We build packing lines for tile and paving-block works, where people still lift the finished packs onto pallets. Each line now needs a floor-standing six-axis palletizing arm with a two-jaw clamp.

1. Volume and cost: 200 a year, at a works cost of no more than €38,000 each with the clamp and without the control cabinet.
2. Load: 120 kg at the tool flange, clamp included. Packs are 840 to 920 mm across, at least 250 mm tall, and weigh up to 70 kg.
3. Reach: set a pack on a pallet 150 mm high with its middle 2,150 mm from the arm's upright axis. The base turns 180° each way.
4. Speed: 90°/s on the three main axes; at the wrist 120°/s in roll and bend, and 180°/s in turn.
5. Placing: packs land within 2 mm of the same spot at full reach.
6. End stops: the three main axes end on mechanical stops that hold the loaded arm from full speed.
7. Safety: a gripped pack stays held if air or power fails. With the drives off, each brake can be released at the arm.
8. Mass: no more than 1,900 kg with the clamp, for our fork trucks.
9. Connections: tool flange to ISO 9409-1-125-6-M10; M20 floor anchors; 400 V, 24 V, 5 V and air at 6 bar from a cabinet that stands apart.
10. Surroundings: abrasive dust, 5 to 40 °C, two shifts. Greasing and worn stops are dealt with on site.
11. Maker: a foundry with its own machine shop. Its core boxes open in two halves only, and its fitters have one hoist and a bench press.

# The design

## What a 120 kg load asks at 2.4 m

I take an upright base axis, with the shoulder 200 mm in front of it and 830 mm up. The lower arm is 1,050 mm long. The forearm is 1,200 mm long and lies 200 mm above the elbow.

With the lower arm 70° forward and the elbow at its widest angle of 145°, the wrist centre stands 1,050 cos 20° + 1,200 cos 15° + 200 sin 15° + 200 = 2,398 mm out. This is the worst case for holding. The worst for stopping is the same pose turning at 90°/s: about 2,200 kg m², so ½ × 2,200 × 1.57² = 2,700 J.

At 90°/s an axis turns at 15 rpm. A motor good for 3,000 rpm then allows a ratio of 200 at most.

## Where the weight goes

| Choice | Option | Result |
|---|---|---|
| Elbow drive | motor and reducer at the elbow | about 80 kg more there, less 12 kg for half the link, puts 660 N m more on the shoulder, which must then hold the forearm's 2,500 N m as well: some 6,200 against 3,500 rated |
| | **crank and link from the shoulder** | both large drives sit in the turret |
| Lower arm's balance | none | about 4,700 N m against 3,500 |
| | weight on a 500 mm tail | 1,700 N m needs about 370 kg; the arm then weighs some 2,000 kg |
| | **two springs** | leaves 3,000 N m |
| Base drive | reducer in the middle | blocks ten motor cables, two signal cables and the air hose |
| | **worm, pinion and geared slewing ring** | the middle stays open |
| Clamp | one moving jaw | opens to 928 mm: 8 mm in all round a 920 mm pack |
| | **two moving jaws** | open to 1,028 mm |

A hollow reducer wide enough for the cables would also work at the base. The cost aim decides against it: the money goes to the two large reducers that shoulder and elbow can't do without.

## Six axes, need against supply

| Axis | Holds or moves | Motor × ratio × efficiency | Limit |
|---|---|---|---|
| Base | 2,200 kg m² | 23 × 155.6 × 0.65 = 2,330 N m | peak held to 4,000: full speed in 0.9 s |
| Shoulder | 3,000 N m after springs | 23 × 192.75 × 0.8 = 3,550 | reducer 4,900 |
| Elbow | about 2,500 N m, or 3,000 with the hand level | 3,550 | reducer 4,900 |
| Roll, bend | about 500 N m with the hand level | 4.8 × 162 × 0.8 = 620 | reducers 784 |
| Turn | inertia only | 4.8 × 105 × 0.8 = 400 | reducer 412 |

The 4,700 N m at the shoulder rests on estimated masses and must be confirmed by weighing. A counterweight of about 55 kg on the crank's tail takes some of the elbow's load.

The crank is 290 mm long, but with the elbow at its widest the link's lever shrinks to 290 sin 20° = 99 mm. Payload and wrist alone then put 2,340 / 0.099 = 24 kN in the link. Each of its eyes therefore has a pair of taper bearings, held in lugs on both sides.

## Springs that can't let go

A plain tension spring drops its load when it breaks. I use compression coils between cups, with rods inside that turn their push into a pull; a broken coil stays on its rods.

Each coil has 14 mm wire, is 118 mm across and gives 15 N/mm. At full reach it pulls 3,870 N on a lever of 218 mm, so the pair gives 2 × 3,870 × 0.218 = 1,690 N m.

## A full turn, then a hard stop

A fixed stop would cost the base part of its turn. So a striker hooks over the fixed ring and trails before the turning stop block until its pin reaches the end of a track, 2° beyond 180°.

A 70 mm buffer takes the 2,700 J in 43 mm, with 125 kN at the end. Four spring pins hold the ring: 125 × 372 / (4 × 310) = 38 kN each, of the 85 kN each can bear.

The worm drive stands in an eccentric bush, which is turned to set the mesh. The 0.04 mm of play at the ring's 280 mm radius becomes 0.34 mm at full reach. Two ground rings shift the duplex worm to take up its own backlash.

## Gripping the pack

Two 80 mm cylinders pull the jaws in. The near jaw shuts on its end and sets the place; the far one presses at 5 bar with about 2,200 N. A 70 kg pack needs friction of only 690 / (2 × 2,200) = 0.16 while it hangs still. Fingers on the near jaw reach 195 mm below the linings and back the lower courses.

## Metal and process at 200 a year

Sand patterns pay at this volume and dies don't.

| Pieces | Material | Process |
|---|---|---|
| Base, gear case, motor bell, counterweight | cast iron | sand cast, milled |
| Turret, lower arm, crank, link, ring, hand, hangers, motor plates, stop block | ductile iron | sand cast, bored |
| Elbow and wrist housings, covers, clamp head | aluminium A356 | sand cast, milled |
| Turntable, striker | S355 | flame cut, machined |
| Forearm tube, flanges | S355 | sawn and turned, welded, then faced |
| Shafts, pins, cups, rods | C45, 42CrMo4 | turned, some ground |
| Pinion shaft, roll gears | 42CrMo4 | hobbed, hardened |
| Balancer springs | spring steel | coiled, ends ground, peened |
| Boxes, lids | DC01 | laser cut; boxes folded and welded |
| Guide and cylinder plates, jaw bars | 6061-T6 | sawn, bored |
| Fingers, grip plates | S355, S235 | laser cut |

The shoulder motor has 500 N m in hand, which is 52 kg at the elbow. Elbow and wrist housings in iron would weigh over two and a half times as much and use that up, so they are aluminium. The base is moulded in a pack of cores, each from a two-part box. The forearm tube, 150 × 10 mm, sees about 1,900 N m at its root with the hand hanging, or 13 MPa.

Bought parts are motors with brakes and encoders, five cycloidal reducers, worm set, slewing bearing, rolling bearings, seals, belts, mitre gears, buffers, cylinders and valves. Three large motors of one rating and three equal small ones keep spares few.

## Cables through the middle

The cables enter a box behind the base, run through its tunnel and twist up the base axis. They cross the shoulder between the arm's cheeks and climb inside the lower arm. Two loops behind the elbow feed the roll drive and the side box. Plug pairs in the drum let the wrist's harness come off alone. A conduit over the forearm carries air and signals to the clamp.

## Building and greasing

The worm drive is set on the bench and lifted into the base; slewing bearing, ring and turret follow. Lower arm and crank go in together between the cheeks, and both reducers are pushed in from outside. The elbow housing comes next, then the balancer, forearm and wrist. The balancer is squeezed in a press and drawn to length on the bench, so its anchor pin slides in by hand. Seven grease nipples serve the gear mesh, the slewing ring and the bearings of elbow, link and balancer; the buffers unscrew.

## Check against the brief

1. Cost: not costed; all parts have to be priced against the €38,000 before release. Sand castings, the worm base drive and repeated motors and reducers serve it.
2. Load: holding is met by calculation, on estimated masses; the grip on a moving pack is to be tested. The clamp's 50 kg or so and a 70 kg pack make the full 120 kg, so the clamp must be weighed, and lightened if it is over. The jaws close on 828 to 928 mm.
3. Reach: met, 2,398 mm at most; the pallet position needs the arm 59° forward. The base turns ±180°.
4. Speed: met for each axis on its own; the shoulder motor turns at 2,891 rpm of 3,000, those of roll and bend at 20 × 162 = 3,240 and that of turn at 30 × 105 = 3,150, of 3,600. When lower arm and forearm swing the same way, the elbow's motor allows about 93°/s for the two together.
5. Placing: to be tested. Gear play at the ring gives 0.34 mm; worm play, the reducers' play and flexing add to it, and the sum is still to be worked out.
6. Stops: base to be tested. Its buffer takes the energy, but the striker's pin then presses on the ring's iron with 122,000 / (25 × 13) = 375 MPa, so the iron gives a little, and the test must show whether the ring can stay in use. If not, it needs a deeper track with longer pins, and must be thicker, as only 11 mm of iron lies between track and notches; buffer, striker and pins are renewed after such a blow. Shoulder to be tested, once its energy at full speed has been set against its buffers. Elbow missed: its buffers are sized for half speed, and the controller must brake first. Full speed brings four times the energy, so before the design is released the elbow needs larger buffers, with seats to match on lower arm and turret; their size, and the swing they may cost, have to be worked out.
7. Holding: to be tested; bistable valves and a check valve keep the air in. Brake release met: six buttons, live only while a seventh is held. On mains alone nobody could free a trapped person in a power cut, so a 24 V, 7 Ah battery with its charger comes with each arm. It goes into the cabinet and backs the buttons' line; all six brakes draw 3 × 24 / 26 + 3 × 24 / 60 = 4 A, which it gives for an hour. No arm may run before it is fitted.
8. Mass: met, 1,645 kg estimated of 1,900.
9. Connections: met, with six M10 on a 125 mm circle, 24 mm holes for the M20 anchors, 400 V through X1, 24 V and 5 V through X2, and an 8 mm air fitting.
10. Dust: to be tested. Rolling bearings and boxes are sealed. Bare sintered bushes on the jaw and balancer rods would take in grit, so they fill only 12 mm of their 20 mm bores and leave room for a wiper at both ends. Should the far jaw's whole push land on the fingers, 230 mm below the rods, each bush bears 2,200 × 230 / (180 × 2 × 20 × 12) = 6 MPa at rest, which sintered bronze stands. A split plug closes the lower end of the clamp's conduit round its cables and hose. Neither 5 to 40 °C nor two shifts is shown: motor heat and the life of reducers, bearings and springs need their own sums.
11. Maker: not shown. The foundry must confirm that every core leaves a two-part box; the heaviest lift and the balancer's length must be checked against hoist and press.

The model doesn't have the elbow's larger buffers yet: it still shows the half-speed ones and their seats. Nor does it list the battery and its charger, which sit in the cabinet and must be ordered with each arm.

Weak spots still open:
- At full reach the coils stop 39 mm short of solid, where EN 13906 asks for 59 under static load and 88 for cold-coiled springs that keep moving. Coils with a shorter solid length must be designed.
- With the forearm rolled over, the jaws sweep close past the cuff of the clamp's conduit, so the clamp may turn only while it hangs down. The controller must enforce this, and the buyer has yet to be asked whether it suits the line.
- First castings of turret, lower arm and clamp head need checking for voids.

design.py (build123d, millimetres) builds the pieces and their assembly, and ends with product, the parts list, where each made piece names the folder of its shop programs. Its other words: bodies: what moves as one, the first standing still; joins: how the copies of a body hold; joints: a tree, each at 0 in the pose drawn; stops: copies that meet at the end of a range; loops: pins that close a linkage; couples: gears, screws, belts and cables; followers: pushed along until they touch; springs: their two ends; order: each copy with the way it comes from, and how far; show: about six seconds of the product at work; stands: false if it is held, hung or bolted down; mounted: what a wall, door or bench holds; pushed: stays until it is moved on; carries: the load of its use; yearly: how many are made in a year; spec: the ratings, loads, sizes and flows of such a product; turn: leaves its place by turning; drives: what moves each axis; tools: tool points with their payload; harnesses: wires and cables with their ends, holds and runs, cut to length. Part 1 of 6:

FILE: design.py
"""Six-axis palletizing arm, 120 kg, with parallel link, spring balancer and a two-jaw clamp."""
import math
from functools import cache
from typing import NamedTuple

from build123d import *
from build123d.topology import topo_explore_connected_faces


# ---------------------------------------------------------------- kinds of sizes
PITCH = {3: 0.5, 4: 0.7, 5: 0.8, 6: 1, 8: 1.25, 10: 1.5, 12: 1.75, 16: 2}
CLEAR = {3: 3.4, 4: 4.5, 5: 5.5, 6: 6.6, 8: 9, 10: 11, 12: 13.5, 16: 17.5}
COUNTERBORE = {6: 11, 8: 15, 10: 18, 12: 20, 16: 26}
LEAD_IN = 0.8
PILOT_PLAY = 0.06  # comes off every spigot and journal
TIGHT = 0.02  # goes onto every seat of a bearing's inner ring
SNUG = 0.04  # comes off the seats of cups and large outer rings (P7)
PRESS = 0.07  # goes onto what a press fit holds
BOND_PLAY = 0.04  # comes off a seat that is set with retaining compound
SHIM = 0.5  # picked at assembly to preload each pair of taper bearings
SLOT_CORNER = 9
ZERO_PIN, WRIST_ZERO_PIN = 10, 6  # a pin passes the reamed holes on both sides of each joint when it stands at zero
STANDING = (Align.CENTER, Align.CENTER, Align.MIN)
HANGING = (Align.CENTER, Align.CENTER, Align.MAX)


class Holes(NamedTuple):
    """Like holes; z of each place points out of the metal. Kinds: drill, tap, ream, flat (flat floor), sink (ends in the drill's point), seat (bored, with a lead-in)."""
    places: list
    d: float
    depth: float
    kind: str = "drill"


class Round(NamedTuple):
    """A turned piece along z from 0: steps of (diameter, up to z), and (thread, depth) of the tapped hole in either end."""
    outside: list
    inside: list = []
    taps: tuple = (None, None)


class Reducer(NamedTuple):
    """A cycloidal reducer with its output face on z = 0; bolts are (circle, count, thread)."""
    od: float
    body: float
    length: float
    flange: tuple
    case_bolts: tuple
    output: float
    output_bolts: tuple
    recess: float
    input: float


class Taper(NamedTuple):
    """A taper roller bearing with the back of its cup on z = 0; its cones meet at z = apex, reach from the rollers' middles."""
    bore: float
    od: float
    width: float
    cone: float
    cup: float
    corner: float
    roller: float
    rollers: int
    angle: float
    lean: float
    apex: float
    reach: float


class Motor(NamedTuple):
    """A servo motor with its flange face on z = 0 and its shaft along +z."""
    side: float
    length: float
    corner: float
    pilot: float
    circle: float
    shaft: float
    shaft_length: float


def up(z, x=0, y=0):
    return Plane((x, y, z), (1, 0, 0), (0, 0, 1)).location


def down(z, x=0, y=0):
    return Plane((x, y, z), (1, 0, 0), (0, 0, -1)).location


def near(y, x=0, z=0):
    return Plane((x, y, z), (1, 0, 0), (0, -1, 0)).location


def far(y, x=0, z=0):
    return Plane((x, y, z), (1, 0, 0), (0, 1, 0)).location


def front(x, y=0, z=0):
    return Plane((x, y, z), (0, 1, 0), (-1, 0, 0)).location


def rear(x, y=0, z=0):
    return Plane((x, y, z), (0, 1, 0), (1, 0, 0)).location


def polar(radius, angle):
    return radius * math.cos(math.radians(angle)), radius * math.sin(math.radians(angle))


def spots(face, *points):
    return [face * Pos(*point) for point in points]


def circle(face, d, count, *_):
    """A bolt circle whose holes straddle the face's x axis."""
    return spots(face, *[polar(d / 2, (k + 0.5) * 360 / count) for k in range(count)])


def corners(face, x, y):
    return spots(face, (x, y), (-x, y), (-x, -y), (x, -y))


def sunk(places, thread, depth, head=None):
    """Counterbored holes for cap screws."""
    return [Holes(places, CLEAR[thread], depth), Holes(places, COUNTERBORE[thread], head or thread + 1, "flat")]


def greased(places, depth):
    """Ways for grease, tapped for a nipple."""
    return [Holes(places, 5, depth), Holes(places, 6, 10, "tap")]


# ---------------------------------------------------------------- skeleton
BASE_TURN = -5  # the foot against the arm's plane
SHOULDER_X, SHOULDER_Z = -200, 830
ARM_LENGTH, ARM_LEAN, ARM_SWING = 1050, 25, 70
CRANK_LENGTH, CRANK_DIP = 290, 15
ELBOW_RISE, FOREARM_LENGTH = 200, 1200
FLANGE_REACH, HAND_TILT = 210, 4
ANCHOR_RISE = 220  # lower spring pin over axis 2
LINK_PIN = polar(CRANK_LENGTH, -CRANK_DIP)
ELBOW_AT = polar(ARM_LENGTH, 90 - ARM_LEAN)
SPRING_SPAN = math.hypot(ELBOW_AT[0], ELBOW_AT[1] - ANCHOR_RISE)
SPRING_LEAN = math.degrees(math.atan2(ELBOW_AT[0], ELBOW_AT[1] - ANCHOR_RISE))

WORLD = Location()
BASE = Rot(0, 0, BASE_TURN)
SHOULDER = Pos(SHOULDER_X, 0, SHOULDER_Z)
ARM = SHOULDER * Rot(0, ARM_LEAN, 0)
LINK = SHOULDER * Pos(LINK_PIN[0], 0, LINK_PIN[1]) * Rot(0, ARM_LEAN, 0)
BALANCER = SHOULDER * Pos(0, 0, ANCHOR_RISE) * Rot(0, SPRING_LEAN, 0)
ELBOW = SHOULDER * Pos(ELBOW_AT[0], 0, ELBOW_AT[1])
WRIST = ELBOW * Pos(-FOREARM_LENGTH, 0, ELBOW_RISE)
HAND = WRIST * Rot(0, -HAND_TILT, 0)

# ---------------------------------------------------------------- bought units
MAIN_REDUCER = Reducer(325, 284, 135, (115, 135), (304, 16, 12), 222, (160, 12, 16), 100, 50)
WRIST_REDUCER = Reducer(192, 160, 74, (60, 74), (176, 12, 8), 122, (90, 8, 10), 60, 50)
NOSE_REDUCER = Reducer(159, 133, 65, (20, 35), (147, 12, 6), 106, (60, 8, 10), 40, 36)
MAIN_MOTOR = Motor(150, 255, 36, 130, 185, 30, 58)
MOTOR_CAPS = {"shoulder": (150, 36), "stepped": (92, 24), "wrist": (76, 14)}  # side and corner of the encoder caps
WRIST_MOTOR = Motor(100, 160, 22, 80, 115, 20, 40)
MAIN_RATIO, WRIST_RATIO, NOSE_RATIO, WORM_RATIO = 192.75, 81, 105, 25
TAPER_30210 = Taper(50, 90, 21.75, 20, 17, 1.5, 9.4, 20, 15.996, 14.12, -127.99, 143.474)
TAPER_30206 = Taper(30, 62, 17.25, 16, 14, 1, 7.5, 16, 13.856, 11.927, -100.123, 111.295)
BALL_61840, BALL_61928, BALL_61820, BALL_6305, BALL_6004 = (200, 250, 24), (140, 190, 24), (100, 125, 13), (25, 62, 17), (20, 42, 12)
NEEDLE_4906, NEEDLE_RACE = (30, 47, 18), 35
KEYS = {20: (6, 6, 3.5), 30: (8, 7, 4), 50: (14, 9, 5.5)}  # DIN 6885 by shaft: width, height, depth in the shaft
BUFFER, REAR_BUFFER, CRANK_BUFFER = (60, 90, 30), (60, 72, 30), (50, 140, 30)
STOP_BUFFER = (60, 80, 70)  # takes the loaded arm's 2700 J in 43 of stroke, with 125 kN at the end; it is renewed after such a blow
BUFFER_GRIP = 10
BELT_PITCH, BELT_WIDTH, PULLEY_LENGTH, BELT_MIDDLE = 5, 15, 28, 18
SMALL_PULLEY, LARGE_PULLEY = 30, 60
MITRE_MODULE, MITRE_TEETH, MITRE_NOSE, MITRE_BACK = 2.5, 20, 17, 45
GREASE_NIPPLE_D = 6  # thread, major diameter
GREASE_NIPPLE_DEEP = 5.5  # length of the thread
GREASE_NIPPLE_AF = 7  # hexagon, across flats
GREASE_NIPPLE_BODY = 3  # height of the hexagon
GREASE_NIPPLE_ANGLE = 0  # the head's lean from the thread's axis
GREASE_NIPPLE_Z = 3  # height at which the head's axis leaves the thread's
GREASE_NIPPLE_OUT = 0  # along the head's axis to its foot
GREASE_NIPPLE_HEAD = 6.5  # diameter of the head's bead, which the coupler grips

# ---------------------------------------------------------------- base and axis 1
FOOT = [(-385, -190), (-260, -255), (240, -255), (330, -320), (445, -320), (445, 320), (330, 320), (240, 255), (-250, 255), (-275, 40), (-385, -25)]
ANCHORS = [(-345, -160), (-345, -55), (-200, 205), (200, -215), (200, 215), (390, -270), (390, 270)]
FOOT_HEIGHT, DECK_Z, RIM_Z, RING_Z = 35, 185, 240, 280
TUNNEL_END, TUNNEL_HALF, TUNNEL_TOP = 460, 150, 150
GEAR_MODULE, PINION_TEETH, RING_TEETH = 5, 18, 112
BACKLASH = 0.02  # of each tooth, once the eccentric bush has set the mesh: half a minute of arc on axis 1
PINION_ANGLE = 243
PINION = polar(GEAR_MODULE * (PINION_TEETH + RING_TEETH) / 2, PINION_ANGLE)
WORM_OFFSET, WORM_Z = 125, 88
WORM_PITCH_D, WHEEL_OD, WHEEL_FACE = 50, 212, 40  # module 4, two starts and 50 teeth; the worm's tips, 58 across, pass its bearing seats
WHEEL_CLEAR = 4  # from the tips of the wheel's teeth to the bored wall
CASE_HALF, CASE_BOTTOM, CASE_FLOOR, CASE_TOP, CASE_DRAFT = 125, 10, 25, 140, 1.2
CASE = BASE * Pos(*PINION)
CASE_BOLTS, CASE_BOSS, CASE_GRIP = [polar(124, angle) for angle in (160, 212, 328)], 36, 35
LOWER_CUP, UPPER_CUP = 57, 159  # backs of the pinion shaft's bearings
NECK_FLANGE, NECK_FOOT, NECK_JOURNAL, NECK_LENGTH = 226, CASE_TOP - 10, 110, 61  # the bearing neck closes the gear case
BUSH_OD, BUSH_LENGTH, ECCENTRICITY = 130, 44, 0.3  # turning the bush moves the whole worm drive into mesh
BUSH = Pos(*PINION) * Rot(0, 0, PINION_ANGLE - 90) * up(CASE_TOP, -ECCENTRICITY)
BUSH_SIDE, BUSH_LOCK = BUSH * Rot(0, 0, 33), 89  # where set screw and grease nipple stand on the barrel
WORM_CUP = 118  # backs of the worm's bearings
# A setting ring lies under the worm cap and another under the bell. A pair ground to the same sum moves worm, bearings and motor up to 3 each way
# and leaves the preload as it is; each millimetre takes 0.05 of backlash out of the duplex set
SETTING, WORM_CAP_OD, WORM_CAP_GRIP = 3, 104, 10
BELL_FOOT = CASE_HALF + SETTING
BELL_LENGTH, BELL_GRIP, BELL_BORE, BELL_PILOT = 112, 70, 64, (72, 5)
WORM_BOLTS = (86, 4, 8)
SLEW_BORE, SLEW_JOURNAL, SLEW_TOP, SLEW_GRIP, SPIGOT_HEIGHT = 360, 540, 289, 81, 5
SLEW_PLAY, SLEW_SEAL = 0.2, (580, 20)
SLEW_INNER_BOLTS, SLEW_OUTER_BOLTS = (400, 18, 12), (500, 18, 16)
RING_OD, RING_ID, RING_DRAFT, RING_BEVEL, RING_BOLTS, NOTCHES = 820, 566, 2, 3, (620, 8, 12), 16
# A spigot centres the ring in the base and takes the stop's side blow; four spring pins, good for 85 kN each, take its torque with 38 kN each
RING_SPIGOT, RING_PIN, RING_PIN_DEPTH = (592, 3), (16, 3, 50), 24
NOTCH_ANGLE = PINION_ANGLE - 3 * 360 / NOTCHES
INDEX_ANGLE, INDEX_RADIUS = 6, 330
ZERO_1 = polar(INDEX_RADIUS, INDEX_ANGLE)
# The stop block turns with the turntable. The striker hooks round the ring's rim and trails before either buffer, until one of its two pins
# reaches the end of the track under the ring: so axis 1 makes a full turn, and stops hard 2 degrees beyond it
BASE_SWING, OVERRUN, STOP_ANGLE, STRIKER_ANGLE = 180, 2, 172, 13
STOP_SPLAY = 22.5  # between the middles of block and striker when a buffer touches
TRAIL = [STOP_ANGLE - BASE_SWING - STRIKER_ANGLE + side * (STOP_SPLAY + OVERRUN) for side in (-1, 1)]
TRACK_RADIUS, TRACK_WIDTH, TRACK_DEPTH, TRACK_PLAY, TRACK_PINS = 382, 25.2, 15, 1, 3  # its pins stand so many degrees to each side
TRACK = [STRIKER_ANGLE - BASE_TURN + end + side * TRACK_PINS for end, side in zip(TRAIL, (-1, 1))]
STRIKER_WIDTH, STRIKER_STEP, STRIKER_THROAT, STRIKER_BACK = 100, 345, 413, 452
HOOK_TOP, HOOK_THICK, HOOK_TIP = RIM_Z - TRACK_PLAY, 28, 358  # the hook is of one piece with the striker; its tip is bevelled to pass the base's gussets
HOOK_BOTTOM = HOOK_TOP - HOOK_THICK
STRIKER = [(352, RING_Z), (STRIKER_THROAT, RING_Z), (STRIKER_THROAT, HOOK_TOP), (HOOK_TIP, HOOK_TOP), (HOOK_TIP, HOOK_BOTTOM + 10), (HOOK_TIP + 10, HOOK_BOTTOM), (STRIKER_BACK, HOOK_BOTTOM),
           (STRIKER_BACK, STRIKER_STEP), (414, STRIKER_STEP), (408, 380), (364, 380), (352, 368)]
TRACK_PIN_HOLES = Holes(spots(down(HOOK_BOTTOM), *[polar(TRACK_RADIUS, side * TRACK_PINS) for side in (1, -1)]), 25, HOOK_THICK + 2, "ream")
TRACK_PIN_LENGTH = HOOK_THICK + TRACK_DEPTH - 1
TRACK_PIN = Round([(TRACK_PIN_HOLES.d + PRESS, TRACK_PIN_LENGTH)])
BOX_BOLTS = [(y, z) for y in (-92, 92) for z in (35, 120)]
BOX_PORT, BOX_PORT_Z, EARTH_STUD = 90, 75, (-92, 78)
OUTLET = (255, 84, 100, 60)  # for the cables of motor 1: x, z, length, height
BRACKET_SIZE, BRACKET_SHEET, BRACKET_BOLTS = (50, 24, 70), 3, [(22, 0), (40, 0)]
TIE_SLOT, TIE_SLOTS_Z = (14, 4), (32, 62)
FOOT_BRACKET = up(22, 115, 15) * Rot(0, 0, 90)  # holds the cables at the foot of axis 1

BASE_HOLES = {
    "anchors": Holes(spots(down(0), *[(x, -y) for x, y in ANCHORS]), 24, FOOT_HEIGHT),
    "slewing": Holes(circle(up(DECK_Z), *SLEW_INNER_BOLTS), 12, 26, "tap"),
    "ring": Holes(circle(up(RIM_Z) * Rot(0, 0, PINION_ANGLE), *RING_BOLTS), 12, 25, "tap"),
    "ring pins": Holes(circle(up(RIM_Z) * Rot(0, 0, PINION_ANGLE), RING_BOLTS[0], 4), RING_PIN[0], RING_PIN_DEPTH),
    "ring spigot": Holes([up(RIM_Z)], RING_SPIGOT[0], RING_SPIGOT[1] + 1, "seat"),
    "bush": Holes([BUSH * down(0)], BUSH_OD, BUSH_LENGTH + 1, "seat"),
    "lock": Holes([BUSH_SIDE * rear(BUSH_LOCK, 0, 30)], 8, 30, "tap"),
    **dict(zip(("grease", "nipple"), greased([BUSH_SIDE * rear(86.5, 0, 75)], 23))),
    **dict(zip(("case", "case heads"), sunk(spots(up(CASE_TOP + CASE_BOSS, *PINION), *CASE_BOLTS), 12, CASE_BOSS, CASE_BOSS - CASE_GRIP))),
    "box": Holes(spots(rear(TUNNEL_END), *BOX_BOLTS), 8, 20, "tap"),
    "earth": Holes(spots(rear(TUNNEL_END), EARTH_STUD), 6, 16, "tap"),
    "bracket": Holes(spots(FOOT_BRACKET, *BRACKET_BOLTS), 6, 14, "tap"),
}
RING_HOLES = [*sunk(circle(up(RING_Z) * Rot(0, 0, PINION_ANGLE), *RING_BOLTS), 12, RING_Z - RIM_Z),
              Holes(circle(up(RING_Z) * Rot(0, 0, PINION_ANGLE), RING_BOLTS[0], 4), RING_PIN[0], RING_Z - RIM_Z),
              Holes([up(RING_Z)], *SLEW_SEAL, "seat"), Holes([BASE.inverse() * up(RING_Z, *ZERO_1)], ZERO_PIN, 15, "ream")]
DRAIN_FACE = Holes([near(-204, 0, 54)], 24, 2.5, "flat")
WORM_ENDS = [front(-CASE_HALF, -WORM_OFFSET, WORM_Z), rear(CASE_HALF, -WORM_OFFSET, WORM_Z)]
CASE_HOLES = {
    "bolts": Holes(spots(up(CASE_TOP), *CASE_BOLTS), 12, 32, "tap"),
    "tooling": Holes(spots(up(CASE_TOP), *CASE_BOLTS), CLEAR[6], CASE_TOP - CASE_FLOOR),
    "above": Holes(spots(up(CASE_TOP), *CASE_BOLTS), 15, 5, "sink"),
    "below": Holes([down(CASE_FLOOR, *spot) for spot in CASE_BOLTS], 15, 35, "sink"),
    "neck": Holes([up(CASE_TOP)], NECK_FLANGE, CASE_TOP - NECK_FOOT, "seat"),
    "wheel": Holes([up(NECK_FOOT)], WHEEL_OD + 2 * WHEEL_CLEAR, NECK_FOOT - WORM_Z + WHEEL_FACE / 2 + WHEEL_CLEAR, "seat"),
    "bearing": Holes([down(CASE_BOTTOM)], TAPER_30210.od - SNUG, LOWER_CUP - CASE_BOTTOM, "seat"),
    "worm": Holes(WORM_ENDS, TAPER_30206.od - TIGHT, 36, "seat"),
    "cap": Holes(circle(WORM_ENDS[0], *WORM_BOLTS), 8, 24, "tap"),
    "bell": Holes(circle(WORM_ENDS[1], *WORM_BOLTS), 8, 24, "tap"),
    "plugs": Holes(spots(up(CASE_TOP), (-70, -165), (-10, -165)), 12, 24, "tap"),
    "drain face": DRAIN_FACE,
    "drain": Holes([DRAIN_FACE.places[0] * up(-DRAIN_FACE.depth)], 12, 24, "tap"),
}
BELL_HOLES = [Holes([up(BELL_LENGTH)], MAIN_MOTOR.pilot, 5, "seat"), Holes([down(0)], *BELL_PILOT, "seat"),
              Holes(circle(down(0), *WORM_BOLTS), CLEAR[8], BELL_GRIP), Holes(circle(up(BELL_LENGTH - 5), *WORM_BOLTS), COUNTERBORE[8], BELL_LENGTH - 5 - BELL_GRIP, "flat"),
              Holes(circle(up(BELL_LENGTH), MAIN_MOTOR.circle, 4), 10, 26, "tap")]
PINION_FOOT, PINION_FACE = 36, 40
PINION_COLLAR = UPPER_CUP + TAPER_30210.width - PINION_FOOT
PINION_NECK = PINION_COLLAR + 14
PINION_SHAFT = Round([(50 + TIGHT, PINION_COLLAR), (62, PINION_NECK), (GEAR_MODULE * (PINION_TEETH + 2), PINION_NECK + PINION_FACE)], taps=((12, 28), None))
BEARING_NECK = Round([(NECK_FLANGE + PRESS, CASE_TOP - NECK_FOOT), (NECK_JOURNAL - PILOT_PLAY, NECK_LENGTH)],
                     [(TAPER_30210.od, 10), (80, UPPER_CUP - NECK_FOOT), (TAPER_30210.od - SNUG, NECK_LENGTH)])  # its bearing is packed with grease between two seals
ECCENTRIC_BUSH = Round([(BUSH_OD - PILOT_PLAY, BUSH_LENGTH)], [(NECK_JOURNAL - 5, BUSH_LENGTH)])
BUSH_HOLES = [Holes([down(0, ECCENTRICITY)], NECK_JOURNAL, BUSH_LENGTH + 0.5, "seat"),
              Holes(circle(up(BUSH_LENGTH), (BUSH_OD + NECK_JOURNAL) / 2, 8), 5, 8, "sink")]  # for a pin spanner
PINION_KEY = (50, WORM_Z - PINION_FOOT, 63)  # shaft, middle, length
COUPLING_START, COUPLING_OD, COUPLING_HUB, COUPLING_GAP, COUPLING_JAWS = BELL_FOOT + BELL_PILOT[1] + 1, 55, 30, 18, 3
COUPLING_TAP = Holes([rear(COUPLING_OD / 2, 0, COUPLING_HUB / 2)], 6, 10, "tap")  # each hub's set screw bears on its key
WORM_END, WORM_KEY = COUPLING_START + COUPLING_HUB, (30, COUPLING_START + COUPLING_HUB / 2, 28)
COUPLING_END, MAIN_SHOULDER = WORM_END + COUPLING_GAP + COUPLING_HUB, 4
HUB_SPACE = BELL_FOOT + BELL_LENGTH - MAIN_SHOULDER - COUPLING_END
HUB_SPACER = Round([(43, HUB_SPACE)], [(MAIN_MOTOR.shaft + 0.1, HUB_SPACE)])  # from the motor's hub to the shoulder of its shaft
WHEEL_HUB = (LOWER_CUP - 1.75, 120)
SPACER_LENGTH = UPPER_CUP + 1.75 - WHEEL_HUB[1] - SHIM
WHEEL_SPACER = Round([(62, SPACER_LENGTH)], [(50.1, SPACER_LENGTH)])
END_WASHER = Round([(62, 6)], [(13.5, 6)])
WORM_SPIGOT = BELL_FOOT - WORM_CUP
SEAL_RING_LENGTH, WORM_CAP_LENGTH = WORM_SPIGOT + BELL_PILOT[1], WORM_SPIGOT - SHIM + WORM_CAP_GRIP
SEAL_RING = Round([(62 - PILOT_PLAY, WORM_SPIGOT), (BELL_PILOT[0] - PILOT_PLAY, SEAL_RING_LENGTH)],
                  [(47, SEAL_RING_LENGTH - 2), (38, SEAL_RING_LENGTH)])  # the bell clamps its collar and is centred by it; the seal opens toward the oil
WORM_CAP = Round([(62 - 2 * PILOT_PLAY, WORM_SPIGOT - SHIM), (WORM_CAP_OD, WORM_CAP_LENGTH)], [(50, 5), (0, WORM_CAP_LENGTH)])
WORM_CAP_HOLES = [Holes(circle(up(WORM_CAP_LENGTH), *WORM_BOLTS), CLEAR[8], WORM_CAP_GRIP)]

# ---------------------------------------------------------------- turntable and turret
TABLE_OD, TABLE_BORE, TABLE_BOTTOM, TABLE_TOP, TABLE_TURN = 640, 280, 285, 340, 13
TABLE = Rot(0, 0, TABLE_TURN)
NECK_BOLTS, NECK_DOWELS = (370, 12, 16), [(185, 0), (-185, 0)]
STOP, INDEX = Rot(0, 0, STOP_ANGLE) * up(TABLE_TOP), Rot(0, 0, INDEX_ANGLE) * up(TABLE_TOP)
STOP_FOOT, STOP_HEIGHT, STOP_DROP, STOP_SOLE = [(231, -52), (262, -72), (318, -72), (318, 72), (262, 72), (231, 52)], 48, 50, 3
STOP_SHELF, STOP_GRIP, STOP_PIN_DEPTH = 34, 19, 22
STOP_ENDS = [Rot(0, 0, side * STOP_SPLAY) * face(-side * (STRIKER_WIDTH / 2 + STOP_BUFFER[2]), 372, -4) for face, side in ((near, -1), (far, 1))]
STOP_BOLTS, STOP_PINS = [(298, -46), (298, 46)], [(271, -56), (271, 56)]
STOP_HOLES = [*sunk(spots(up(STOP_SHELF), *STOP_BOLTS), 16, STOP_SHELF, STOP_SHELF - STOP_GRIP), *sunk([up(STOP_HEIGHT, 256)], 16, STOP_HEIGHT, STOP_HEIGHT - STOP_GRIP),
              Holes(spots(up(STOP_SHELF), *STOP_PINS), RING_PIN[0], STOP_SHELF), Holes(STOP_ENDS, 10, 22, "tap")]
STOP_TAPS = Holes(spots(TABLE.inverse() * STOP, *STOP_BOLTS, (STOP_HOLES[2].places[0].position.X, 0)), 16, 33, "tap")
STOP_PIN_HOLES = Holes(spots(TABLE.inverse() * STOP, *STOP_PINS), RING_PIN[0], STOP_PIN_DEPTH)
INDEX_BAR, INDEX_MIDDLE, INDEX_BOLTS = (112, 80, 40), 287, [(288, -22), (288, 22)]  # carries the zero pin of axis 1 out over the ring
INDEX_TOP = up(INDEX_BAR[2])
INDEX_HOLES = [*sunk(spots(INDEX_TOP, *INDEX_BOLTS), 12, INDEX_BAR[2]), Holes(spots(INDEX_TOP, (INDEX_RADIUS, 0)), ZERO_PIN, INDEX_BAR[2] + 2, "ream")]
INDEX_TAPS = Holes(spots(TABLE.inverse() * INDEX, *INDEX_BOLTS), 12, 25, "tap")
RACE_GREASE = Rot(0, 0, 280) * Pos(SLEW_OUTER_BOLTS[0] / 2, 0)
TABLE_WAYS = greased([RACE_GREASE * up(TABLE_TOP)], TABLE_TOP - SLEW_TOP + 2)
TABLE_HOLES = [Holes([down(TABLE_BOTTOM)], SLEW_JOURNAL, SLEW_TOP - TABLE_BOTTOM, "seat"), *sunk(circle(up(TABLE_TOP), *SLEW_OUTER_BOLTS), 16, TABLE_TOP - SLEW_TOP),
               *sunk(circle(TABLE.inverse() * down(SLEW_TOP), *NECK_BOLTS), 16, TABLE_TOP - SLEW_TOP), Holes(spots(TABLE.inverse() * up(TABLE_TOP), *NECK_DOWELS), 10, 15, "ream"),
               STOP_TAPS, STOP_PIN_HOLES, INDEX_TAPS]
# height, front, back, half width, fullness
NECK = [(340, -225, 225, 225, 2), (400, -225, 225, 225, 2), (460, -229, 224, 227, 2.03), (520, -262, 216, 237, 2.3), (580, -312, 186, 246, 3), (640, -338, 125, 249, 4.2),
        (700, -342, 84, 250, 5.4), (760, -336, 74, 250, 6)]
NECK_WALL, TURRET_DECK, DECK_PORT = 22, 585, 210
CHEEK_IN, CHEEK_OUT, CHEEK_RADIUS = 205, 255, 184
OUTPUT_Y = CHEEK_OUT - MAIN_REDUCER.flange[0]
PLATE_Y, PLATE_THICK, PLATE_GRIP = OUTPUT_Y + MAIN_REDUCER.length, 30, 15
MOTOR_Y = PLATE_Y + PLATE_THICK
BUFFER_SEATS = [SHOULDER * Rot(0, -6, 0) * up(-BUFFER[2], 245, -211), SHOULDER * Rot(0, -38, 0) * up(-BUFFER[2], -245, -205)]
POSTS_IN, POST_OUT = (-175, -140), -244  # the web of the rear stop lug passes inside its post
TAIL_TOP, TAIL_BOTTOM, TAIL_SEAT, FORK_END = -80, -116, (535, 675), 490  # the crank's tail carries the counterweight
CRANK_STOP = 26  # the tail lands on its buffer with the forearm so far up
CRANK_NOTCH, CRANK_BUFFER_SEAT = CRANK_BUFFER[1] + 10, SHOULDER * Rot(0, CRANK_STOP, 0) * up(TAIL_BOTTOM - CRANK_BUFFER[2], FORK_END)
ZERO_2 = polar(190, -60)
TURRET_BRACKETS = [Rot(0, 0, side * 110) * up(TURRET_DECK, DECK_PORT / 2) for side in (-1, 1)]
CHEEKS = [near(-CHEEK_OUT, SHOULDER_X, SHOULDER_Z), far(CHEEK_OUT, SHOULDER_X, SHOULDER_Z)]
TURRET_HOLES = {
    "reducers": Holes(CHEEKS, MAIN_REDUCER.body, CHEEK_OUT - CHEEK_IN + 1, "seat"),
    "near": Holes(circle(CHEEKS[0], *MAIN_REDUCER.case_bolts), 12, 28, "tap"),
    "far": Holes(circle(CHEEKS[1], *MAIN_REDUCER.case_bolts), 12, 28, "tap"),
    "foot": Holes(circle(down(TABLE_TOP), *NECK_BOLTS), 16, 34, "tap"),
    "dowels": Holes(spots(down(TABLE_TOP), *NECK_DOWELS), 10, 15, "ream"),
    "tooling": Holes([place for cheek in CHEEKS for place in circle(cheek, 310, 4)], 20, CHEEK_OUT - CHEEK_IN),
    "deck tooling": Holes(spots(up(TURRET_DECK), *[polar(135, side * angle) for side in (-1, 1) for angle in (55, 75, 95, 125, 145, 165)]), CLEAR[6], NECK_WALL),
    "buffers": Holes(BUFFER_SEATS, 10, 24, "tap"),
    "crank buffer": Holes([CRANK_BUFFER_SEAT], 10, NECK_WALL + 7, "tap"),
    "zero": Holes([SHOULDER * far(CHEEK_OUT - 4, *ZERO_2)], ZERO_PIN, CHEEK_OUT - CHEEK_IN, "ream"),
    "bracket": Holes([place for at in TURRET_BRACKETS for place in spots(at, *BRACKET_BOLTS)], 6, 14, "tap"),
}
PLATE_HOLES = [Holes([up(PLATE_THICK)], MAIN_MOTOR.pilot, 5, "seat"), Holes([up(PLATE_THICK - 5)], 70, PLATE_THICK - 4, "seat"), Holes([down(-3)], MAIN_REDUCER.od, 3, "seat"),
               *sunk(circle(up(PLATE_THICK), *MAIN_REDUCER.case_bolts), 12, PLATE_THICK, PLATE_THICK - PLATE_GRIP),
               Holes(spots(up(PLATE_THICK), (0, 108), (0, -108)), 12, PLATE_THICK + 7, "tap"), Holes(circle(up(PLATE_THICK), MAIN_MOTOR.circle, 4), 10, 24, "tap")]
ANCHOR_THICK, ANCHOR_STEP, ANCHOR_BOSS = PLATE_THICK + 3, 4, 34
ANCHOR_HOLE = Holes([up(PLATE_THICK, 0, ANCHOR_RISE), down(-3, 0, ANCHOR_RISE)], NEEDLE_4906[0], ANCHOR_THICK + 1, "seat")

# ---------------------------------------------------------------- lower arm, crank and link
ARM_HALF, ARM_WALL, ARM_BACK = 160, 14, 50
HUB_RADIUS, HUB_RING, HUB_RING_Y, EYE_RADIUS = 182, 205, 200, 74
FORK_HALF, FORK_TOP = 105, 250
ARM_WINDOW = (-96, 700, 70, 190)  # cable outlet in the back: y, z, width, length
ARM_BRACKETS = [Plane((ARM_BACK + BRACKET_SHEET, -76, FORK_TOP - 8), (0, 0, 1), (-1, 0, 0)).location, Plane((ARM_BACK, -82, 880), (0, -1, 0), (1, 0, 0)).location]
LINK_RECESS, LINK_RECESS_AT = (140, 240, 10), rear(ARM_BACK - 13, 0, 845)  # the link's eye and lugs dip into it while the back buffer gives
# Half a degree beyond each end of the elbow's range, the forearm's root lands flat on the front buffer and the web of the link's lugs on the back one; each has 2.5 degrees to give
ARM_BUFFER, FRONT_PAD = Pos(-119, 0, 829) * Rot(0, 14.5, 0) * front(0) * Rot(0, 0, 90), (66, 96)
BACK_BUFFER, BACK_PAD = Pos(60, 0, 903) * Rot(0, -5, 0) * rear(0), [size + 2 for size in CRANK_BUFFER[:2]]
PAD_WALL, PAD_ROOF = 12, 15
STOP_LUGS = [(58, 92, 135, 171), (79, 108, 150, HUB_RING_Y), (145, 109, 150, HUB_RING_Y)]  # web and pad of the rear lug, front lug; the pads land 3 degrees beyond the swing
HUB_GUSSETS = (145, 175)  # angles from the arm's back
ZERO_3 = (-75, -60)
EAR_IN, EAR_OUT, EAR_FACE = 165, 187, 190  # of the elbow housing
ELBOW_CONE = ARM_HALF - 20
ELBOW_CUP = ELBOW_CONE - TAPER_30210.width
ARM_HOLES = {
    "pilot": Holes([near(-OUTPUT_Y - 4)], MAIN_REDUCER.output, 4, "seat"),
    "output": Holes(circle(near(-OUTPUT_Y), *MAIN_REDUCER.output_bolts), 16, OUTPUT_Y - FORK_HALF + 8, "tap"),
    "bearing": Holes([far(OUTPUT_Y + 4)], BALL_61840[1] - SNUG, 32, "seat"),
    "elbow": Holes([near(-ARM_HALF, 0, ARM_LENGTH), far(ARM_HALF, 0, ARM_LENGTH)], TAPER_30210.od - SNUG, ARM_HALF - ELBOW_CUP, "seat"),
    "tooling": Holes([face(y, *spot) for face, y in ((near, -ARM_HALF), (far, ARM_HALF)) for spot in ((-110, 330), (15, 330), (-50, 920), (15, 920))], CLEAR[6], ARM_WALL),
    "buffer": Holes([ARM_BUFFER, BACK_BUFFER], 10, 26, "tap"),
    "hub zero": Holes([ARM.inverse() * SHOULDER * far(HUB_RING_Y, *ZERO_2)], ZERO_PIN, 15, "ream"),
    "elbow zero": Holes([ARM.inverse() * ELBOW * far(ARM_HALF, *ZERO_3)], ZERO_PIN, 10, "ream"),
    **dict(zip(("grease", "nipple"), greased([rear(EYE_RADIUS, 0, ARM_LENGTH)], 37))),
    "lower bracket": Holes(spots(ARM_BRACKETS[0] * down(BRACKET_SHEET), *BRACKET_BOLTS), 6, 21, "tap"),
    "upper bracket": Holes(spots(ARM_BRACKETS[1], *BRACKET_BOLTS), 6, 21, "tap"),
}
LUG_IN, LUG_OUT, PIN_FACE, CRANK_FACE = 32, 62, 60, 80
LINK_WIDTH, LINK_THICK, LINK_EYE, LINK_BORE = 54, 60, 45, 50
LINK_FACED, LINK_SIDES = 57, ((near, -1), (far, 1))  # the eyes are faced on both sides, and the cups' seats count from these faces
LINK_CONE = LINK_FACED / 2 - 8
LINK_CUP = LINK_CONE - TAPER_30206.width
LINK_FACES = Holes([face(side * LINK_THICK / 2, 0, z) for z in (0, ARM_LENGTH) for face, side in LINK_SIDES], 2 * LINK_EYE + 10, (LINK_THICK - LINK_FACED) / 2, "seat")
LINK_HOLES = [LINK_FACES, Holes([place * up(-LINK_FACES.depth) for place in LINK_FACES.places], TAPER_30206.od - SNUG, LINK_FACED / 2 - LINK_CUP, "seat"),
              Holes([near(-LINK_THICK / 2, 0, z) for z in (0, ARM_LENGTH)], LINK_BORE, LINK_THICK + 0.5, "flat"),
              Holes([near(-LINK_THICK / 2, 0, z) for z in (85, ARM_LENGTH - 85)], 12, LINK_THICK)]  # tooling holes
LINK_GREASE = greased([rear(LINK_EYE, 0, z) for z in (0, ARM_LENGTH)], LINK_EYE - LINK_BORE / 2 + 2)
PIN_FACES = Holes([near(-LUG_OUT, *LINK_PIN), far(LUG_OUT, *LINK_PIN)], 76, LUG_OUT - PIN_FACE, "seat")
PIN_SEATS = Holes([near(-PIN_FACE, *LINK_PIN), far(PIN_FACE, *LINK_PIN)], 42, PIN_FACE - LUG_IN + 1, "seat")
PIN_BOLTS, CAP_FLANGE, CAP_FLOAT = (58, 4, 6), 5, 1
PIN_TAPS = Holes(circle(PIN_SEATS.places[0], *PIN_BOLTS), 6, 19, "tap")
PIN_HALF = 50
LINK_AXLE = Round([(30, 2 * PIN_HALF)], taps=((12, 30), (12, 30)))
# The screws clamp caps, cones, spacer and shim into one solid stack, so the shim alone sets the rollers' preload.
# The near cap is screwed to its lug and to the pin, and locates the stack; the far one floats in its bore, clear of the lug's face and the pin's end
LINK_NOSE, CAP_SPIGOT = LINK_CONE - TAPER_30206.cone, PIN_FACE - LINK_CONE
LINK_SPACER = Round([(38, 2 * LINK_NOSE - SHIM)], [(30.2, 2 * LINK_NOSE - SHIM)])
LOCATING_CAP, LINK_CAP = [Round([(PIN_SEATS.d - PILOT_PLAY, CAP_SPIGOT + gap), (flange, CAP_SPIGOT + gap + CAP_FLANGE)], [(30.05, PIN_HALF - LINK_CONE + gap), (CLEAR[12], CAP_SPIGOT + gap + CAP_FLANGE)])
                          for gap, flange in ((0, 72), (CAP_FLOAT, 58))]
CAP_ENDS = [up(cap.outside[-1][1]) for cap in (LOCATING_CAP, LINK_CAP)]
LOCATING_HOLES = [Holes(circle(CAP_ENDS[0], *PIN_BOLTS), CLEAR[6], CAP_FLANGE)]
CRANK_WEB = [(73, -25, 38), (192, -84, 18)]  # joins both cheeks to the hub, clear of the link at its flattest
CRANK = [(26, -54), (26, 10), (58, 30), (120, 40), (250, -2), (330, -12), (436, -44), (452, TAIL_TOP - 6), (TAIL_SEAT[1] + 12, TAIL_TOP - 6), (TAIL_SEAT[1] + 12, TAIL_BOTTOM), (445, TAIL_BOTTOM), (388, -86), (300, -126),
         (230, -122), (120, -84), (52, -66)]
WEIGHT = [(452, -42), (722, 38), (768, 32), (766, -34), (634, -126), (555, -108), (478, -70)]
WEIGHT_NEAR, WEIGHT_FAR = 194, 280  # the near lobe swings past the springs with 8 to spare
WEIGHT_GAP, WEIGHT_GAP_DEPTH = (88, 140), 66  # the gap parts the lobes
WEIGHT_DISH, DISH_FALL = 50, 5  # the broad lobe is dished, deepest at the back, so that the link clears it with the front buffer squeezed
WEIGHT_FLUTES, FLUTE_WIDTH = [(-133, 70), (128, 88), (212, 55)], 26  # y, and depth under the top
WEIGHT_SLOPE = math.degrees(math.atan2(WEIGHT[1][1] - WEIGHT[0][1], WEIGHT[1][0] - WEIGHT[0][0]))
WEIGHT_TOP = Pos(WEIGHT[1][0], 0, WEIGHT[1][1]) * Rot(0, -WEIGHT_SLOPE, 0)
DISH_RADIUS = ((WEIGHT_NEAR + 110) ** 2 + WEIGHT_DISH ** 2) / (2 * WEIGHT_DISH)
DISH_TOP = WEIGHT_TOP * Rot(0, DISH_FALL, 0)
DISH = DISH_TOP * Pos(0, 0, DISH_RADIUS - WEIGHT_DISH)
WEIGHT_EYES = [Pos((DISH * Rot(angle, 0, 0) * up(-DISH_RADIUS, x)).position) for x, angle in ((-40, -2), (-230, -6))]  # tapped for eye bolts
WEIGHT_BOLTS, WEIGHT_PINS, WEIGHT_PIN_DEPTH = [(x, side * 38) for x in (600, 654) for side in (-1, 1)], [(580, 0), (654, 0)], 20
WEIGHT_GRIP = TAIL_TOP - TAIL_BOTTOM - 3
WEIGHT_HOLES = [Holes(spots(down(TAIL_TOP), *WEIGHT_BOLTS), 16, 34, "tap"), Holes(spots(down(TAIL_TOP), *WEIGHT_PINS), RING_PIN[0], WEIGHT_PIN_DEPTH, "sink"),
                Holes([eye * up(2) for eye in WEIGHT_EYES], 12, 24, "tap"), Holes(WEIGHT_EYES + spots(up(34), *[(752, y) for y in (165, 190, 235, 260)]), CLEAR[6], 85)]  # the last are tooling holes
TAIL_HOLES = [*sunk(spots(down(TAIL_BOTTOM), *WEIGHT_BOLTS), 16, TAIL_TOP - TAIL_BOTTOM, TAIL_TOP - TAIL_BOTTOM - WEIGHT_GRIP),
              Holes(spots(down(TAIL_BOTTOM), *WEIGHT_PINS), RING_PIN[0], TAIL_TOP - TAIL_BOTTOM)]
CRANK_HOLES = [Holes([far(CRANK_FACE)], MAIN_REDUCER.recess, 5, "seat"), PIN_SEATS,
               Holes([far(LUG_OUT, 400, -62), far(LUG_OUT, 512, -101)], CLEAR[10], 2 * LUG_OUT),  # tooling holes
               Holes([far(LUG_OUT - 2, 102, 55), far(LUG_OUT - 2, 85, -85)], CLEAR[6], LUG_OUT - LUG_IN),  # tooling holes
               PIN_FACES, PIN_TAPS, Holes(circle(far(CRANK_FACE), *MAIN_REDUCER.output_bolts), 16, 32, "tap")]
HUB_LENGTH = OUTPUT_Y - CRANK_FACE
CRANK_HUB = Round([(100 - PILOT_PLAY, 4), (196, HUB_LENGTH - BALL_61840[2]), (200 + TIGHT, HUB_LENGTH), (210, HUB_LENGTH + 4), (100 - PILOT_PLAY, HUB_LENGTH + 8)], [(50, HUB_LENGTH + 8)])
CRANK_HUB_HOLES = [Holes(circle(up(HUB_LENGTH + 4), *MAIN_REDUCER.output_bolts), CLEAR[16], HUB_LENGTH)]

# ---------------------------------------------------------------- balancer
# Each spring sits between two cups. A centre rod ties the upper cup to the lower hanger, and two side rods tie the lower cup to the upper hanger,
# so that the unit pulls while its coil is squeezed, and a broken coil stays on its rods
# Each pulls 15 N a millimetre: 1350 N with the arm upright, 3870 N at full reach, where the wire is sheared with 445 MPa.
SPRING_OD, SPRING_WIRE, SPRING_COILS, SPRING_LENGTH, SPRING_FREE = 118, 14, 23, 530, 645
HANGER_THICK, HANGER_EYE, HANGER_FLOAT = 20, 36, 0.5
HANGER_STEP = (HANGER_THICK - NEEDLE_4906[2]) / 2 + HANGER_FLOAT  # on each side of the bearing's inner ring, which is clamped
SPRING_Y, SPRING_APART, SPRING_START = ANCHOR_THICK - MOTOR_Y + HANGER_FLOAT + HANGER_THICK / 2, 62, 195
SPRINGS_X = (-SPRING_APART, SPRING_APART)
CUP_FLANGE, CUP_DEPTH, CUP_FLOOR, CUP_BORE, CUP_LAP = 8, 44, 20, 78, 3
CUP_LENGTH = CUP_DEPTH + CUP_FLOOR
CUP_MOUTHS = (SPRING_START - CUP_FLANGE, SPRING_START + SPRING_LENGTH + CUP_FLANGE)
ROD_BUSH = 12  # leaves room for a wiper in each end of its bore
ROD_INSET = (CUP_FLOOR - ROD_BUSH) / 2
CENTRE_BUSH, SIDE_BUSH, SIDE_RODS = (20, 26, ROD_BUSH), (12, 16, ROD_BUSH), [(0, -24), (0, 24)]
ROD_WIPER, SIDE_WIPER = (CENTRE_BUSH[0] - PILOT_PLAY, CENTRE_BUSH[1], 4), (*SIDE_BUSH[:2], 3)
LOWER_CUP_SIZE, UPPER_CUP_SIZE = [Round([(SPRING_OD - 6, CUP_FLANGE), (SPRING_OD - 2 * SPRING_WIRE - 3, CUP_LENGTH)], [(CUP_BORE, CUP_DEPTH), (hole, CUP_LENGTH)]) for hole in (CENTRE_BUSH[1], CLEAR[10])]
LOWER_CUP_HOLES = Holes(spots(up(CUP_LENGTH), *SIDE_RODS), CLEAR[6], CUP_FLOOR)
UPPER_CUP_HOLES = Holes(spots(up(CUP_LENGTH), *SIDE_RODS), SIDE_BUSH[1], CUP_FLOOR + 2, "ream")
BLOCK = [(43, 68), (53, 120), (88, 134), (88, 157)]  # half outline of the lower hanger, beyond the anchor plate's lug
BLOCK_HALF, BLOCK_BOSS, BOSS_Z, BOSS_FACE, HORN, HORN_TOP = 27, 32, 160, 33, 46, CUP_MOUTHS[0] + CUP_LAP
YOKE_HUB, YOKE_WEB, YOKE_HALF, YOKE_LEG, LEG_END = 52, 18, 30, (34, 72), SPRING_SPAN - CUP_MOUTHS[1] + CUP_LAP
ROD_EYE, ROD_THREAD, CROSS_HOLE = 16, 22, 10.2
CENTRE_ROD = Round([(CENTRE_BUSH[0] - PILOT_PLAY, CUP_MOUTHS[1] - CUP_LENGTH - BOSS_Z + ROD_EYE)], taps=(None, (10, 24)))
CENTRE_ROD_HOLE = Holes([near(-CENTRE_BUSH[0] / 2, 0, ROD_EYE)], CROSS_HOLE, CENTRE_BUSH[0])
SIDE_ROD = Round([(SIDE_BUSH[0], CUP_MOUTHS[1] - CUP_LAP + ROD_THREAD - CUP_MOUTHS[0] - CUP_LENGTH)], taps=(None, (6, 22)))  # M12 at z = 0
EYE_FACES, YOKE_POCKETS = [Holes([near(-half), far(half)], d, half - HANGER_THICK / 2, "seat") for d, half in ((2 * HANGER_EYE + 6, 14), (66, YOKE_HALF))]
HANGER_BORE = Holes([near(-HANGER_THICK / 2)], NEEDLE_4906[1] - SNUG, HANGER_THICK + 1, "seat")
BOSSES = [near(-BOSS_FACE, x, BOSS_Z) for x in SPRINGS_X]
LOWER_HANGER_HOLES = {
    "faces": EYE_FACES,
    "bearing": HANGER_BORE,
    "rods": Holes([up(HORN_TOP, x) for x in SPRINGS_X], CENTRE_BUSH[0], HORN_TOP - BOSS_Z + ROD_EYE + 1, "flat"),
    "heads": Holes(BOSSES, COUNTERBORE[10], 11, "flat"),
    "cross": Holes(BOSSES, CROSS_HOLE, BOSS_FACE + CENTRE_BUSH[0] / 2),
    "taps": Holes([far(BOSS_FACE, x, BOSS_Z) for x in SPRINGS_X], 10, BOSS_FACE, "tap"),
    **dict(zip(("grease", "nipple"), greased([Rot(0, 20, 0) * rear(HANGER_EYE)], 16))),
}

UPPER_HANGER_HOLES = {
    "faces": YOKE_POCKETS,
    "bearing": HANGER_BORE,
    "rods": Holes([place for x in SPRINGS_X for place in spots(up(LEG_END, x), *SIDE_RODS)], 12, ROD_THREAD + 6, "tap"),
    **dict(zip(("grease", "nipple"), greased([down(-YOKE_HUB)], 32))),
}
# The anchor pin slides in by hand. Its bolt clamps lug, support ring, inner ring and washer; like the upper journal, it ends short of the washer
JOURNAL_SHORT, ANCHOR_HEAD = 1, 5
ANCHOR_STACK = ANCHOR_HEAD + ANCHOR_THICK + HANGER_STEP + NEEDLE_4906[2]
ANCHOR_PIN = Round([(42, ANCHOR_HEAD), (NEEDLE_4906[0] - TIGHT, ANCHOR_STACK - JOURNAL_SHORT)], [(CLEAR[12], ANCHOR_STACK - JOURNAL_SHORT)])
WASHER_THICK = HANGER_STEP + 6
HANGER_WASHER = Round([(NEEDLE_RACE + 3, HANGER_STEP), (58, WASHER_THICK)], [(CLEAR[12], WASHER_THICK)])  # guides the hanger and shields its bearing's seal
ELBOW_SPIGOT, ELBOW_STUB = EAR_FACE - ELBOW_CONE, EAR_IN - 1 - ELBOW_CONE
ELBOW_CAP_LENGTH, PIVOT_STACK = ELBOW_SPIGOT + 11, -SPRING_Y - ELBOW_CONE + NEEDLE_4906[2] / 2
PIVOT_SHOULDER, PIVOT_LENGTH = PIVOT_STACK - NEEDLE_4906[2], PIVOT_STACK - JOURNAL_SHORT
SPRING_PIVOT = Round([(70 - PILOT_PLAY, ELBOW_SPIGOT), (150, ELBOW_CAP_LENGTH), (60, PIVOT_SHOULDER - HANGER_STEP), (NEEDLE_RACE + 3, PIVOT_SHOULDER), (NEEDLE_4906[0] - TIGHT, PIVOT_LENGTH)],
                     [(45, ELBOW_STUB + 2), (13.5, PIVOT_LENGTH)])
PIVOT_BOLTS = (110, 6, 6)
PIVOT_HOLES = sunk(circle(up(ELBOW_CAP_LENGTH), *PIVOT_BOLTS), 6, 11, 6)
ELBOW_CAP = Round([(70 - PILOT_PLAY, ELBOW_SPIGOT), (95, ELBOW_CAP_LENGTH)], [(45, ELBOW_STUB + 2), (13.5, ELBOW_CAP_LENGTH)])
# The cones are pressed up to the shaft's shoulders on the bench, with the shim that sets their preload; the shaft passes between the ears
ELBOW_HALF, ELBOW_NOSE = ELBOW_CONE + ELBOW_STUB, ELBOW_CONE - TAPER_30210.cone
ELBOW_SHAFT = Round([(45 - PILOT_PLAY, ELBOW_STUB + 1), (50 + TIGHT, ELBOW_HALF - ELBOW_NOSE), (58, ELBOW_HALF + ELBOW_NOSE - SHIM), (50 + TIGHT, ELBOW_HALF + ELBOW_CONE - 1),
                     (45 - PILOT_PLAY, 2 * ELBOW_HALF)], taps=((12, 34), (12, 34)))

# ---------------------------------------------------------------- elbow housing and axis 4
BARREL_RADIUS, BARREL_FRONT, BARREL_BACK = 122, -210, 160
EAR = [(-190, 170), (-205, 60), (-140, -62), (-60, -86), (30, -82), (156, -14), (156, 170)]
LUG_BACK, LUG_ROOT = 148, 30  # rear face of the link's lugs, and the radius in which they run into it
LUG_FRONT, LUG_BLEND, LUG_SWEEP = -60, 8, [(0, 0, 80), (-90, 24, 80)]  # in front the lugs sweep round the arm's eye and run out along the barrel
LUG_GAP = [(LUG_FRONT - 20, 130), (LUG_FRONT - 20, -160), (360, -160), (360, 30), (260, 30), (220, -36), (104, 30), (104, 130)]  # for the arm's eye and the link; over it a web joins the lugs
LUG_RIB, LUG_RIB_X = [(60, 20), (124, 114), (124, 127), (-114, 127), (-114, 99), (-60, 20)], (112, 140)  # spreads the lugs' pull round the barrel
ROLL_SEAT, ROLL_ROOT = 86, -240  # reducer's flange, forearm's root
ROLL_OUTPUT = ROLL_SEAT - WRIST_REDUCER.flange[0]
ROLL_MODULE, ROLL_PINION, ROLL_WHEEL, ROLL_FACE, ROLL_BACKLASH = 2, 24, 48, 20, 0.06
ROLL_OFFSET = ROLL_MODULE * (ROLL_PINION + ROLL_WHEEL) / 2
DRUM_BORE, DRUM_SHEET, DRUM_LENGTH, DRUM_CORNER, DRUM_PLATE = 301, 2, 185, 14, 15
ROLL_MOTOR = BARREL_BACK + DRUM_PLATE
ROLL_GEARS = ROLL_MOTOR - WRIST_MOTOR.shaft_length
DRUM_BOLTS, ROOT_BOLTS, WRIST_BOLTS = (222, 4, 8), (190, 16, 10), (184, 16, 8)
GEAR_BORE, DRUM_SPIGOT, ZERO_4 = 202, 3, 103
SHEET, BEND = 2, 2
TOP_BOX, SIDE_BOX, BASE_BOX = (384, 220, 135), (180, 180, 85), (160, 530, 142)
TOP_BOX_AT, SIDE_BOX_AT = up(326, -36), near(-127, 48, 188)
BASE_BOX_AT = up(10, TUNNEL_END + BASE_BOX[0] / 2, 115)
TOP_BOX_BOLTS, SIDE_BOX_BOLTS = (140, 62), (50, 25)
SADDLES_X, SADDLE_BOLTS = (-TOP_BOX_BOLTS[0], -60), 30
SADDLE_SPOTS = [(x, side * SADDLE_BOLTS) for x in SADDLES_X for side in (-1, 1)]
GEAR_PLUG_FACES = [Holes([far(BARREL_RADIUS, 122, ELBOW_RISE + z)], 25, depth, "flat") for z, depth in ((-10, 3), (36, 11))]  # grease for the roll gears goes in at the lower plug and out at the upper one
ELBOW_HOLES = {
    "bearing": Holes([front(BARREL_FRONT, 0, ELBOW_RISE)], BALL_61928[1] - SNUG, 40, "seat"),
    "gears": Holes([rear(BARREL_BACK, 0, ELBOW_RISE)], GEAR_BORE, BARREL_BACK - ROLL_SEAT, "seat"),
    "reducer": Holes([rear(ROLL_SEAT, 0, ELBOW_RISE)], WRIST_REDUCER.body, 33, "seat"),
    "case": Holes(circle(rear(ROLL_SEAT, 0, ELBOW_RISE), *WRIST_REDUCER.case_bolts), 8, 22, "tap"),
    "plate": Holes(circle(rear(BARREL_BACK, 0, ELBOW_RISE), *DRUM_BOLTS), 8, 22, "tap"),
    "shaft": Holes([near(-EAR_FACE), far(EAR_FACE)], 70, EAR_FACE - EAR_IN + 1, "seat"),
    "pivot": Holes(circle(near(-EAR_FACE), *PIVOT_BOLTS), 6, 19, "tap"),
    "pin face": PIN_FACES,
    "pin": PIN_SEATS,
    "pin cap": PIN_TAPS,
    "elbow zero": Holes([far(EAR_OUT, *ZERO_3)], ZERO_PIN, EAR_OUT - EAR_IN + 3, "ream"),
    "roll zero": Holes([front(BARREL_FRONT, ZERO_4, ELBOW_RISE)], WRIST_ZERO_PIN, 12, "ream"),
    "top box": Holes(corners(TOP_BOX_AT, *TOP_BOX_BOLTS), 6, 15, "tap"),
    "saddles": Holes(spots(TOP_BOX_AT, *SADDLE_SPOTS), 6, 18, "tap"),
    "side box": Holes(corners(SIDE_BOX_AT, *SIDE_BOX_BOLTS), 6, 15, "tap"),
    "plugs": Holes([Pos(-152, 0, ELBOW_RISE) * Rot(angle, 0, 0) * up(BARREL_RADIUS) for angle in (58, 90)], 12, 34, "tap"),
    **dict(zip(("inlet face", "outlet face"), GEAR_PLUG_FACES)),
    "gear plugs": Holes([face.places[0] * up(-face.depth) for face in GEAR_PLUG_FACES], 12, 28, "tap"),
}
ROLL_LENGTH = ROLL_OUTPUT - ROLL_ROOT
ROLL_SHAFT = Round([(220, 28), (140 + TIGHT, 70), (122, ROLL_LENGTH), (60 - PILOT_PLAY, ROLL_LENGTH + 4)], [(140, 5), (50, ROLL_LENGTH - 36), (35.04, ROLL_LENGTH + 4)])
ROLL_SHAFT_HOLES = [Holes(circle(down(0), *ROOT_BOLTS), 10, 22, "tap"), Holes(circle(up(ROLL_LENGTH), *WRIST_REDUCER.output_bolts), 10, 26, "tap"),
                    Holes([down(0, -ROOT_BOLTS[0] / 2)], 10, 15, "ream"), Holes([down(0, ZERO_4)], WRIST_ZERO_PIN, 32, "ream")]
CABLE_TUBE_LENGTH, CABLE_TUBE_START, SEAL_TRACK = 190, ROLL_OUTPUT - 34, 25
CABLE_TUBE = Round([(35, CABLE_TUBE_LENGTH)], [(31, CABLE_TUBE_LENGTH)])
ROLL_PINION_BLANK = Round([(ROLL_MODULE * (ROLL_PINION + 2), ROLL_FACE), (36, PULLEY_LENGTH)], [(20, PULLEY_LENGTH)])
ROLL_WHEEL_BLANK = Round([(ROLL_MODULE * (ROLL_WHEEL + 2), ROLL_FACE)], [(50, ROLL_FACE)])
DRUM_SCREWS = [Rot(0, 0, angle) * rear(DRUM_BORE / 2, 0, 8) for angle in (0, 60, 120, 180)]
DRUM_HOLES = [Holes([up(DRUM_LENGTH)], 40.5, DRUM_SHEET), Holes([place * Pos(0, 0, DRUM_SHEET) for place in DRUM_SCREWS], CLEAR[6], 2 * DRUM_SHEET)]
DRUM_PLATE_OD = DRUM_BORE - 0.5
DRUM_BRACKET = up(DRUM_PLATE, -58, 14) * Rot(0, 0, 90)
DRUM_PLATE_HOLES = [Holes([up(DRUM_PLATE)], 47, 8, "seat"), Holes([up(DRUM_PLATE, 0, -ROLL_OFFSET)], WRIST_MOTOR.pilot, DRUM_PLATE + DRUM_SPIGOT + 0.5, "seat"),
                    Holes([up(DRUM_PLATE)], 38, DRUM_PLATE + DRUM_SPIGOT + 0.5, "flat"),
                    *sunk(circle(down(-DRUM_SPIGOT, 0, -ROLL_OFFSET), WRIST_MOTOR.circle, 4), 8, DRUM_PLATE + DRUM_SPIGOT, DRUM_SPIGOT + 9),
                    *sunk(circle(up(DRUM_PLATE), *DRUM_BOLTS), 8, DRUM_PLATE), Holes(spots(DRUM_BRACKET, *BRACKET_BOLTS), 6, 14, "tap"), Holes(DRUM_SCREWS, 6, 15, "tap")]
TUBE_OD, TUBE_WALL, WRIST_BACK = 150, 10, 440
ROOT_FLANGE = Round([(140 - PILOT_PLAY, 4), (220, 24)], [(126, 12), (TUBE_OD + 0.4, 24)])
WRIST_FLANGE = Round([(140 - PILOT_PLAY, 4), (204, 20)], [(126, 12), (TUBE_OD + 0.4, 20)])
ROOT_FLANGE_HOLES = [Holes(circle(down(4), *ROOT_BOLTS), CLEAR[10], 20), Holes([down(4, ZERO_4)], CLEAR[WRIST_ZERO_PIN], 20), Holes([down(4, -ROOT_BOLTS[0] / 2)], 10, 15, "ream")]
WRIST_FLANGE_HOLES = [Holes(circle(down(4), *WRIST_BOLTS), CLEAR[8], 16), Holes([down(4, WRIST_BOLTS[0] / 2)], 10, 18, "ream")]
TUBE_LENGTH = FOREARM_LENGTH + ROLL_ROOT - WRIST_BACK - 16

# ---------------------------------------------------------------- wrist
WRIST_NEAR, WRIST_FAR, WRIST_GAP = -122, 140, 97
MOTOR_6_X, MOTOR_5_X = 245, 349.2  # for belts of 640 and 925
WRIST_SIDE = [(0, 0, 105), (245, 0, 121), (338, -59, 62), (338, 59, 62), (245, 0, 121)]  # circles x, z, radius, in turn round the outline
NEAR_COVER, FAR_COVER = [(0, 0, 100), (245, 0, 116), (283, 0, 111), (245, 0, 116)], [(0, 0, 126), (378, -50, 45), (378, 50, 45)]
COVER_DEPTH, COVER_WALL, COVER_GRIP, DOME_DEPTH = 56, 5, 24, 84
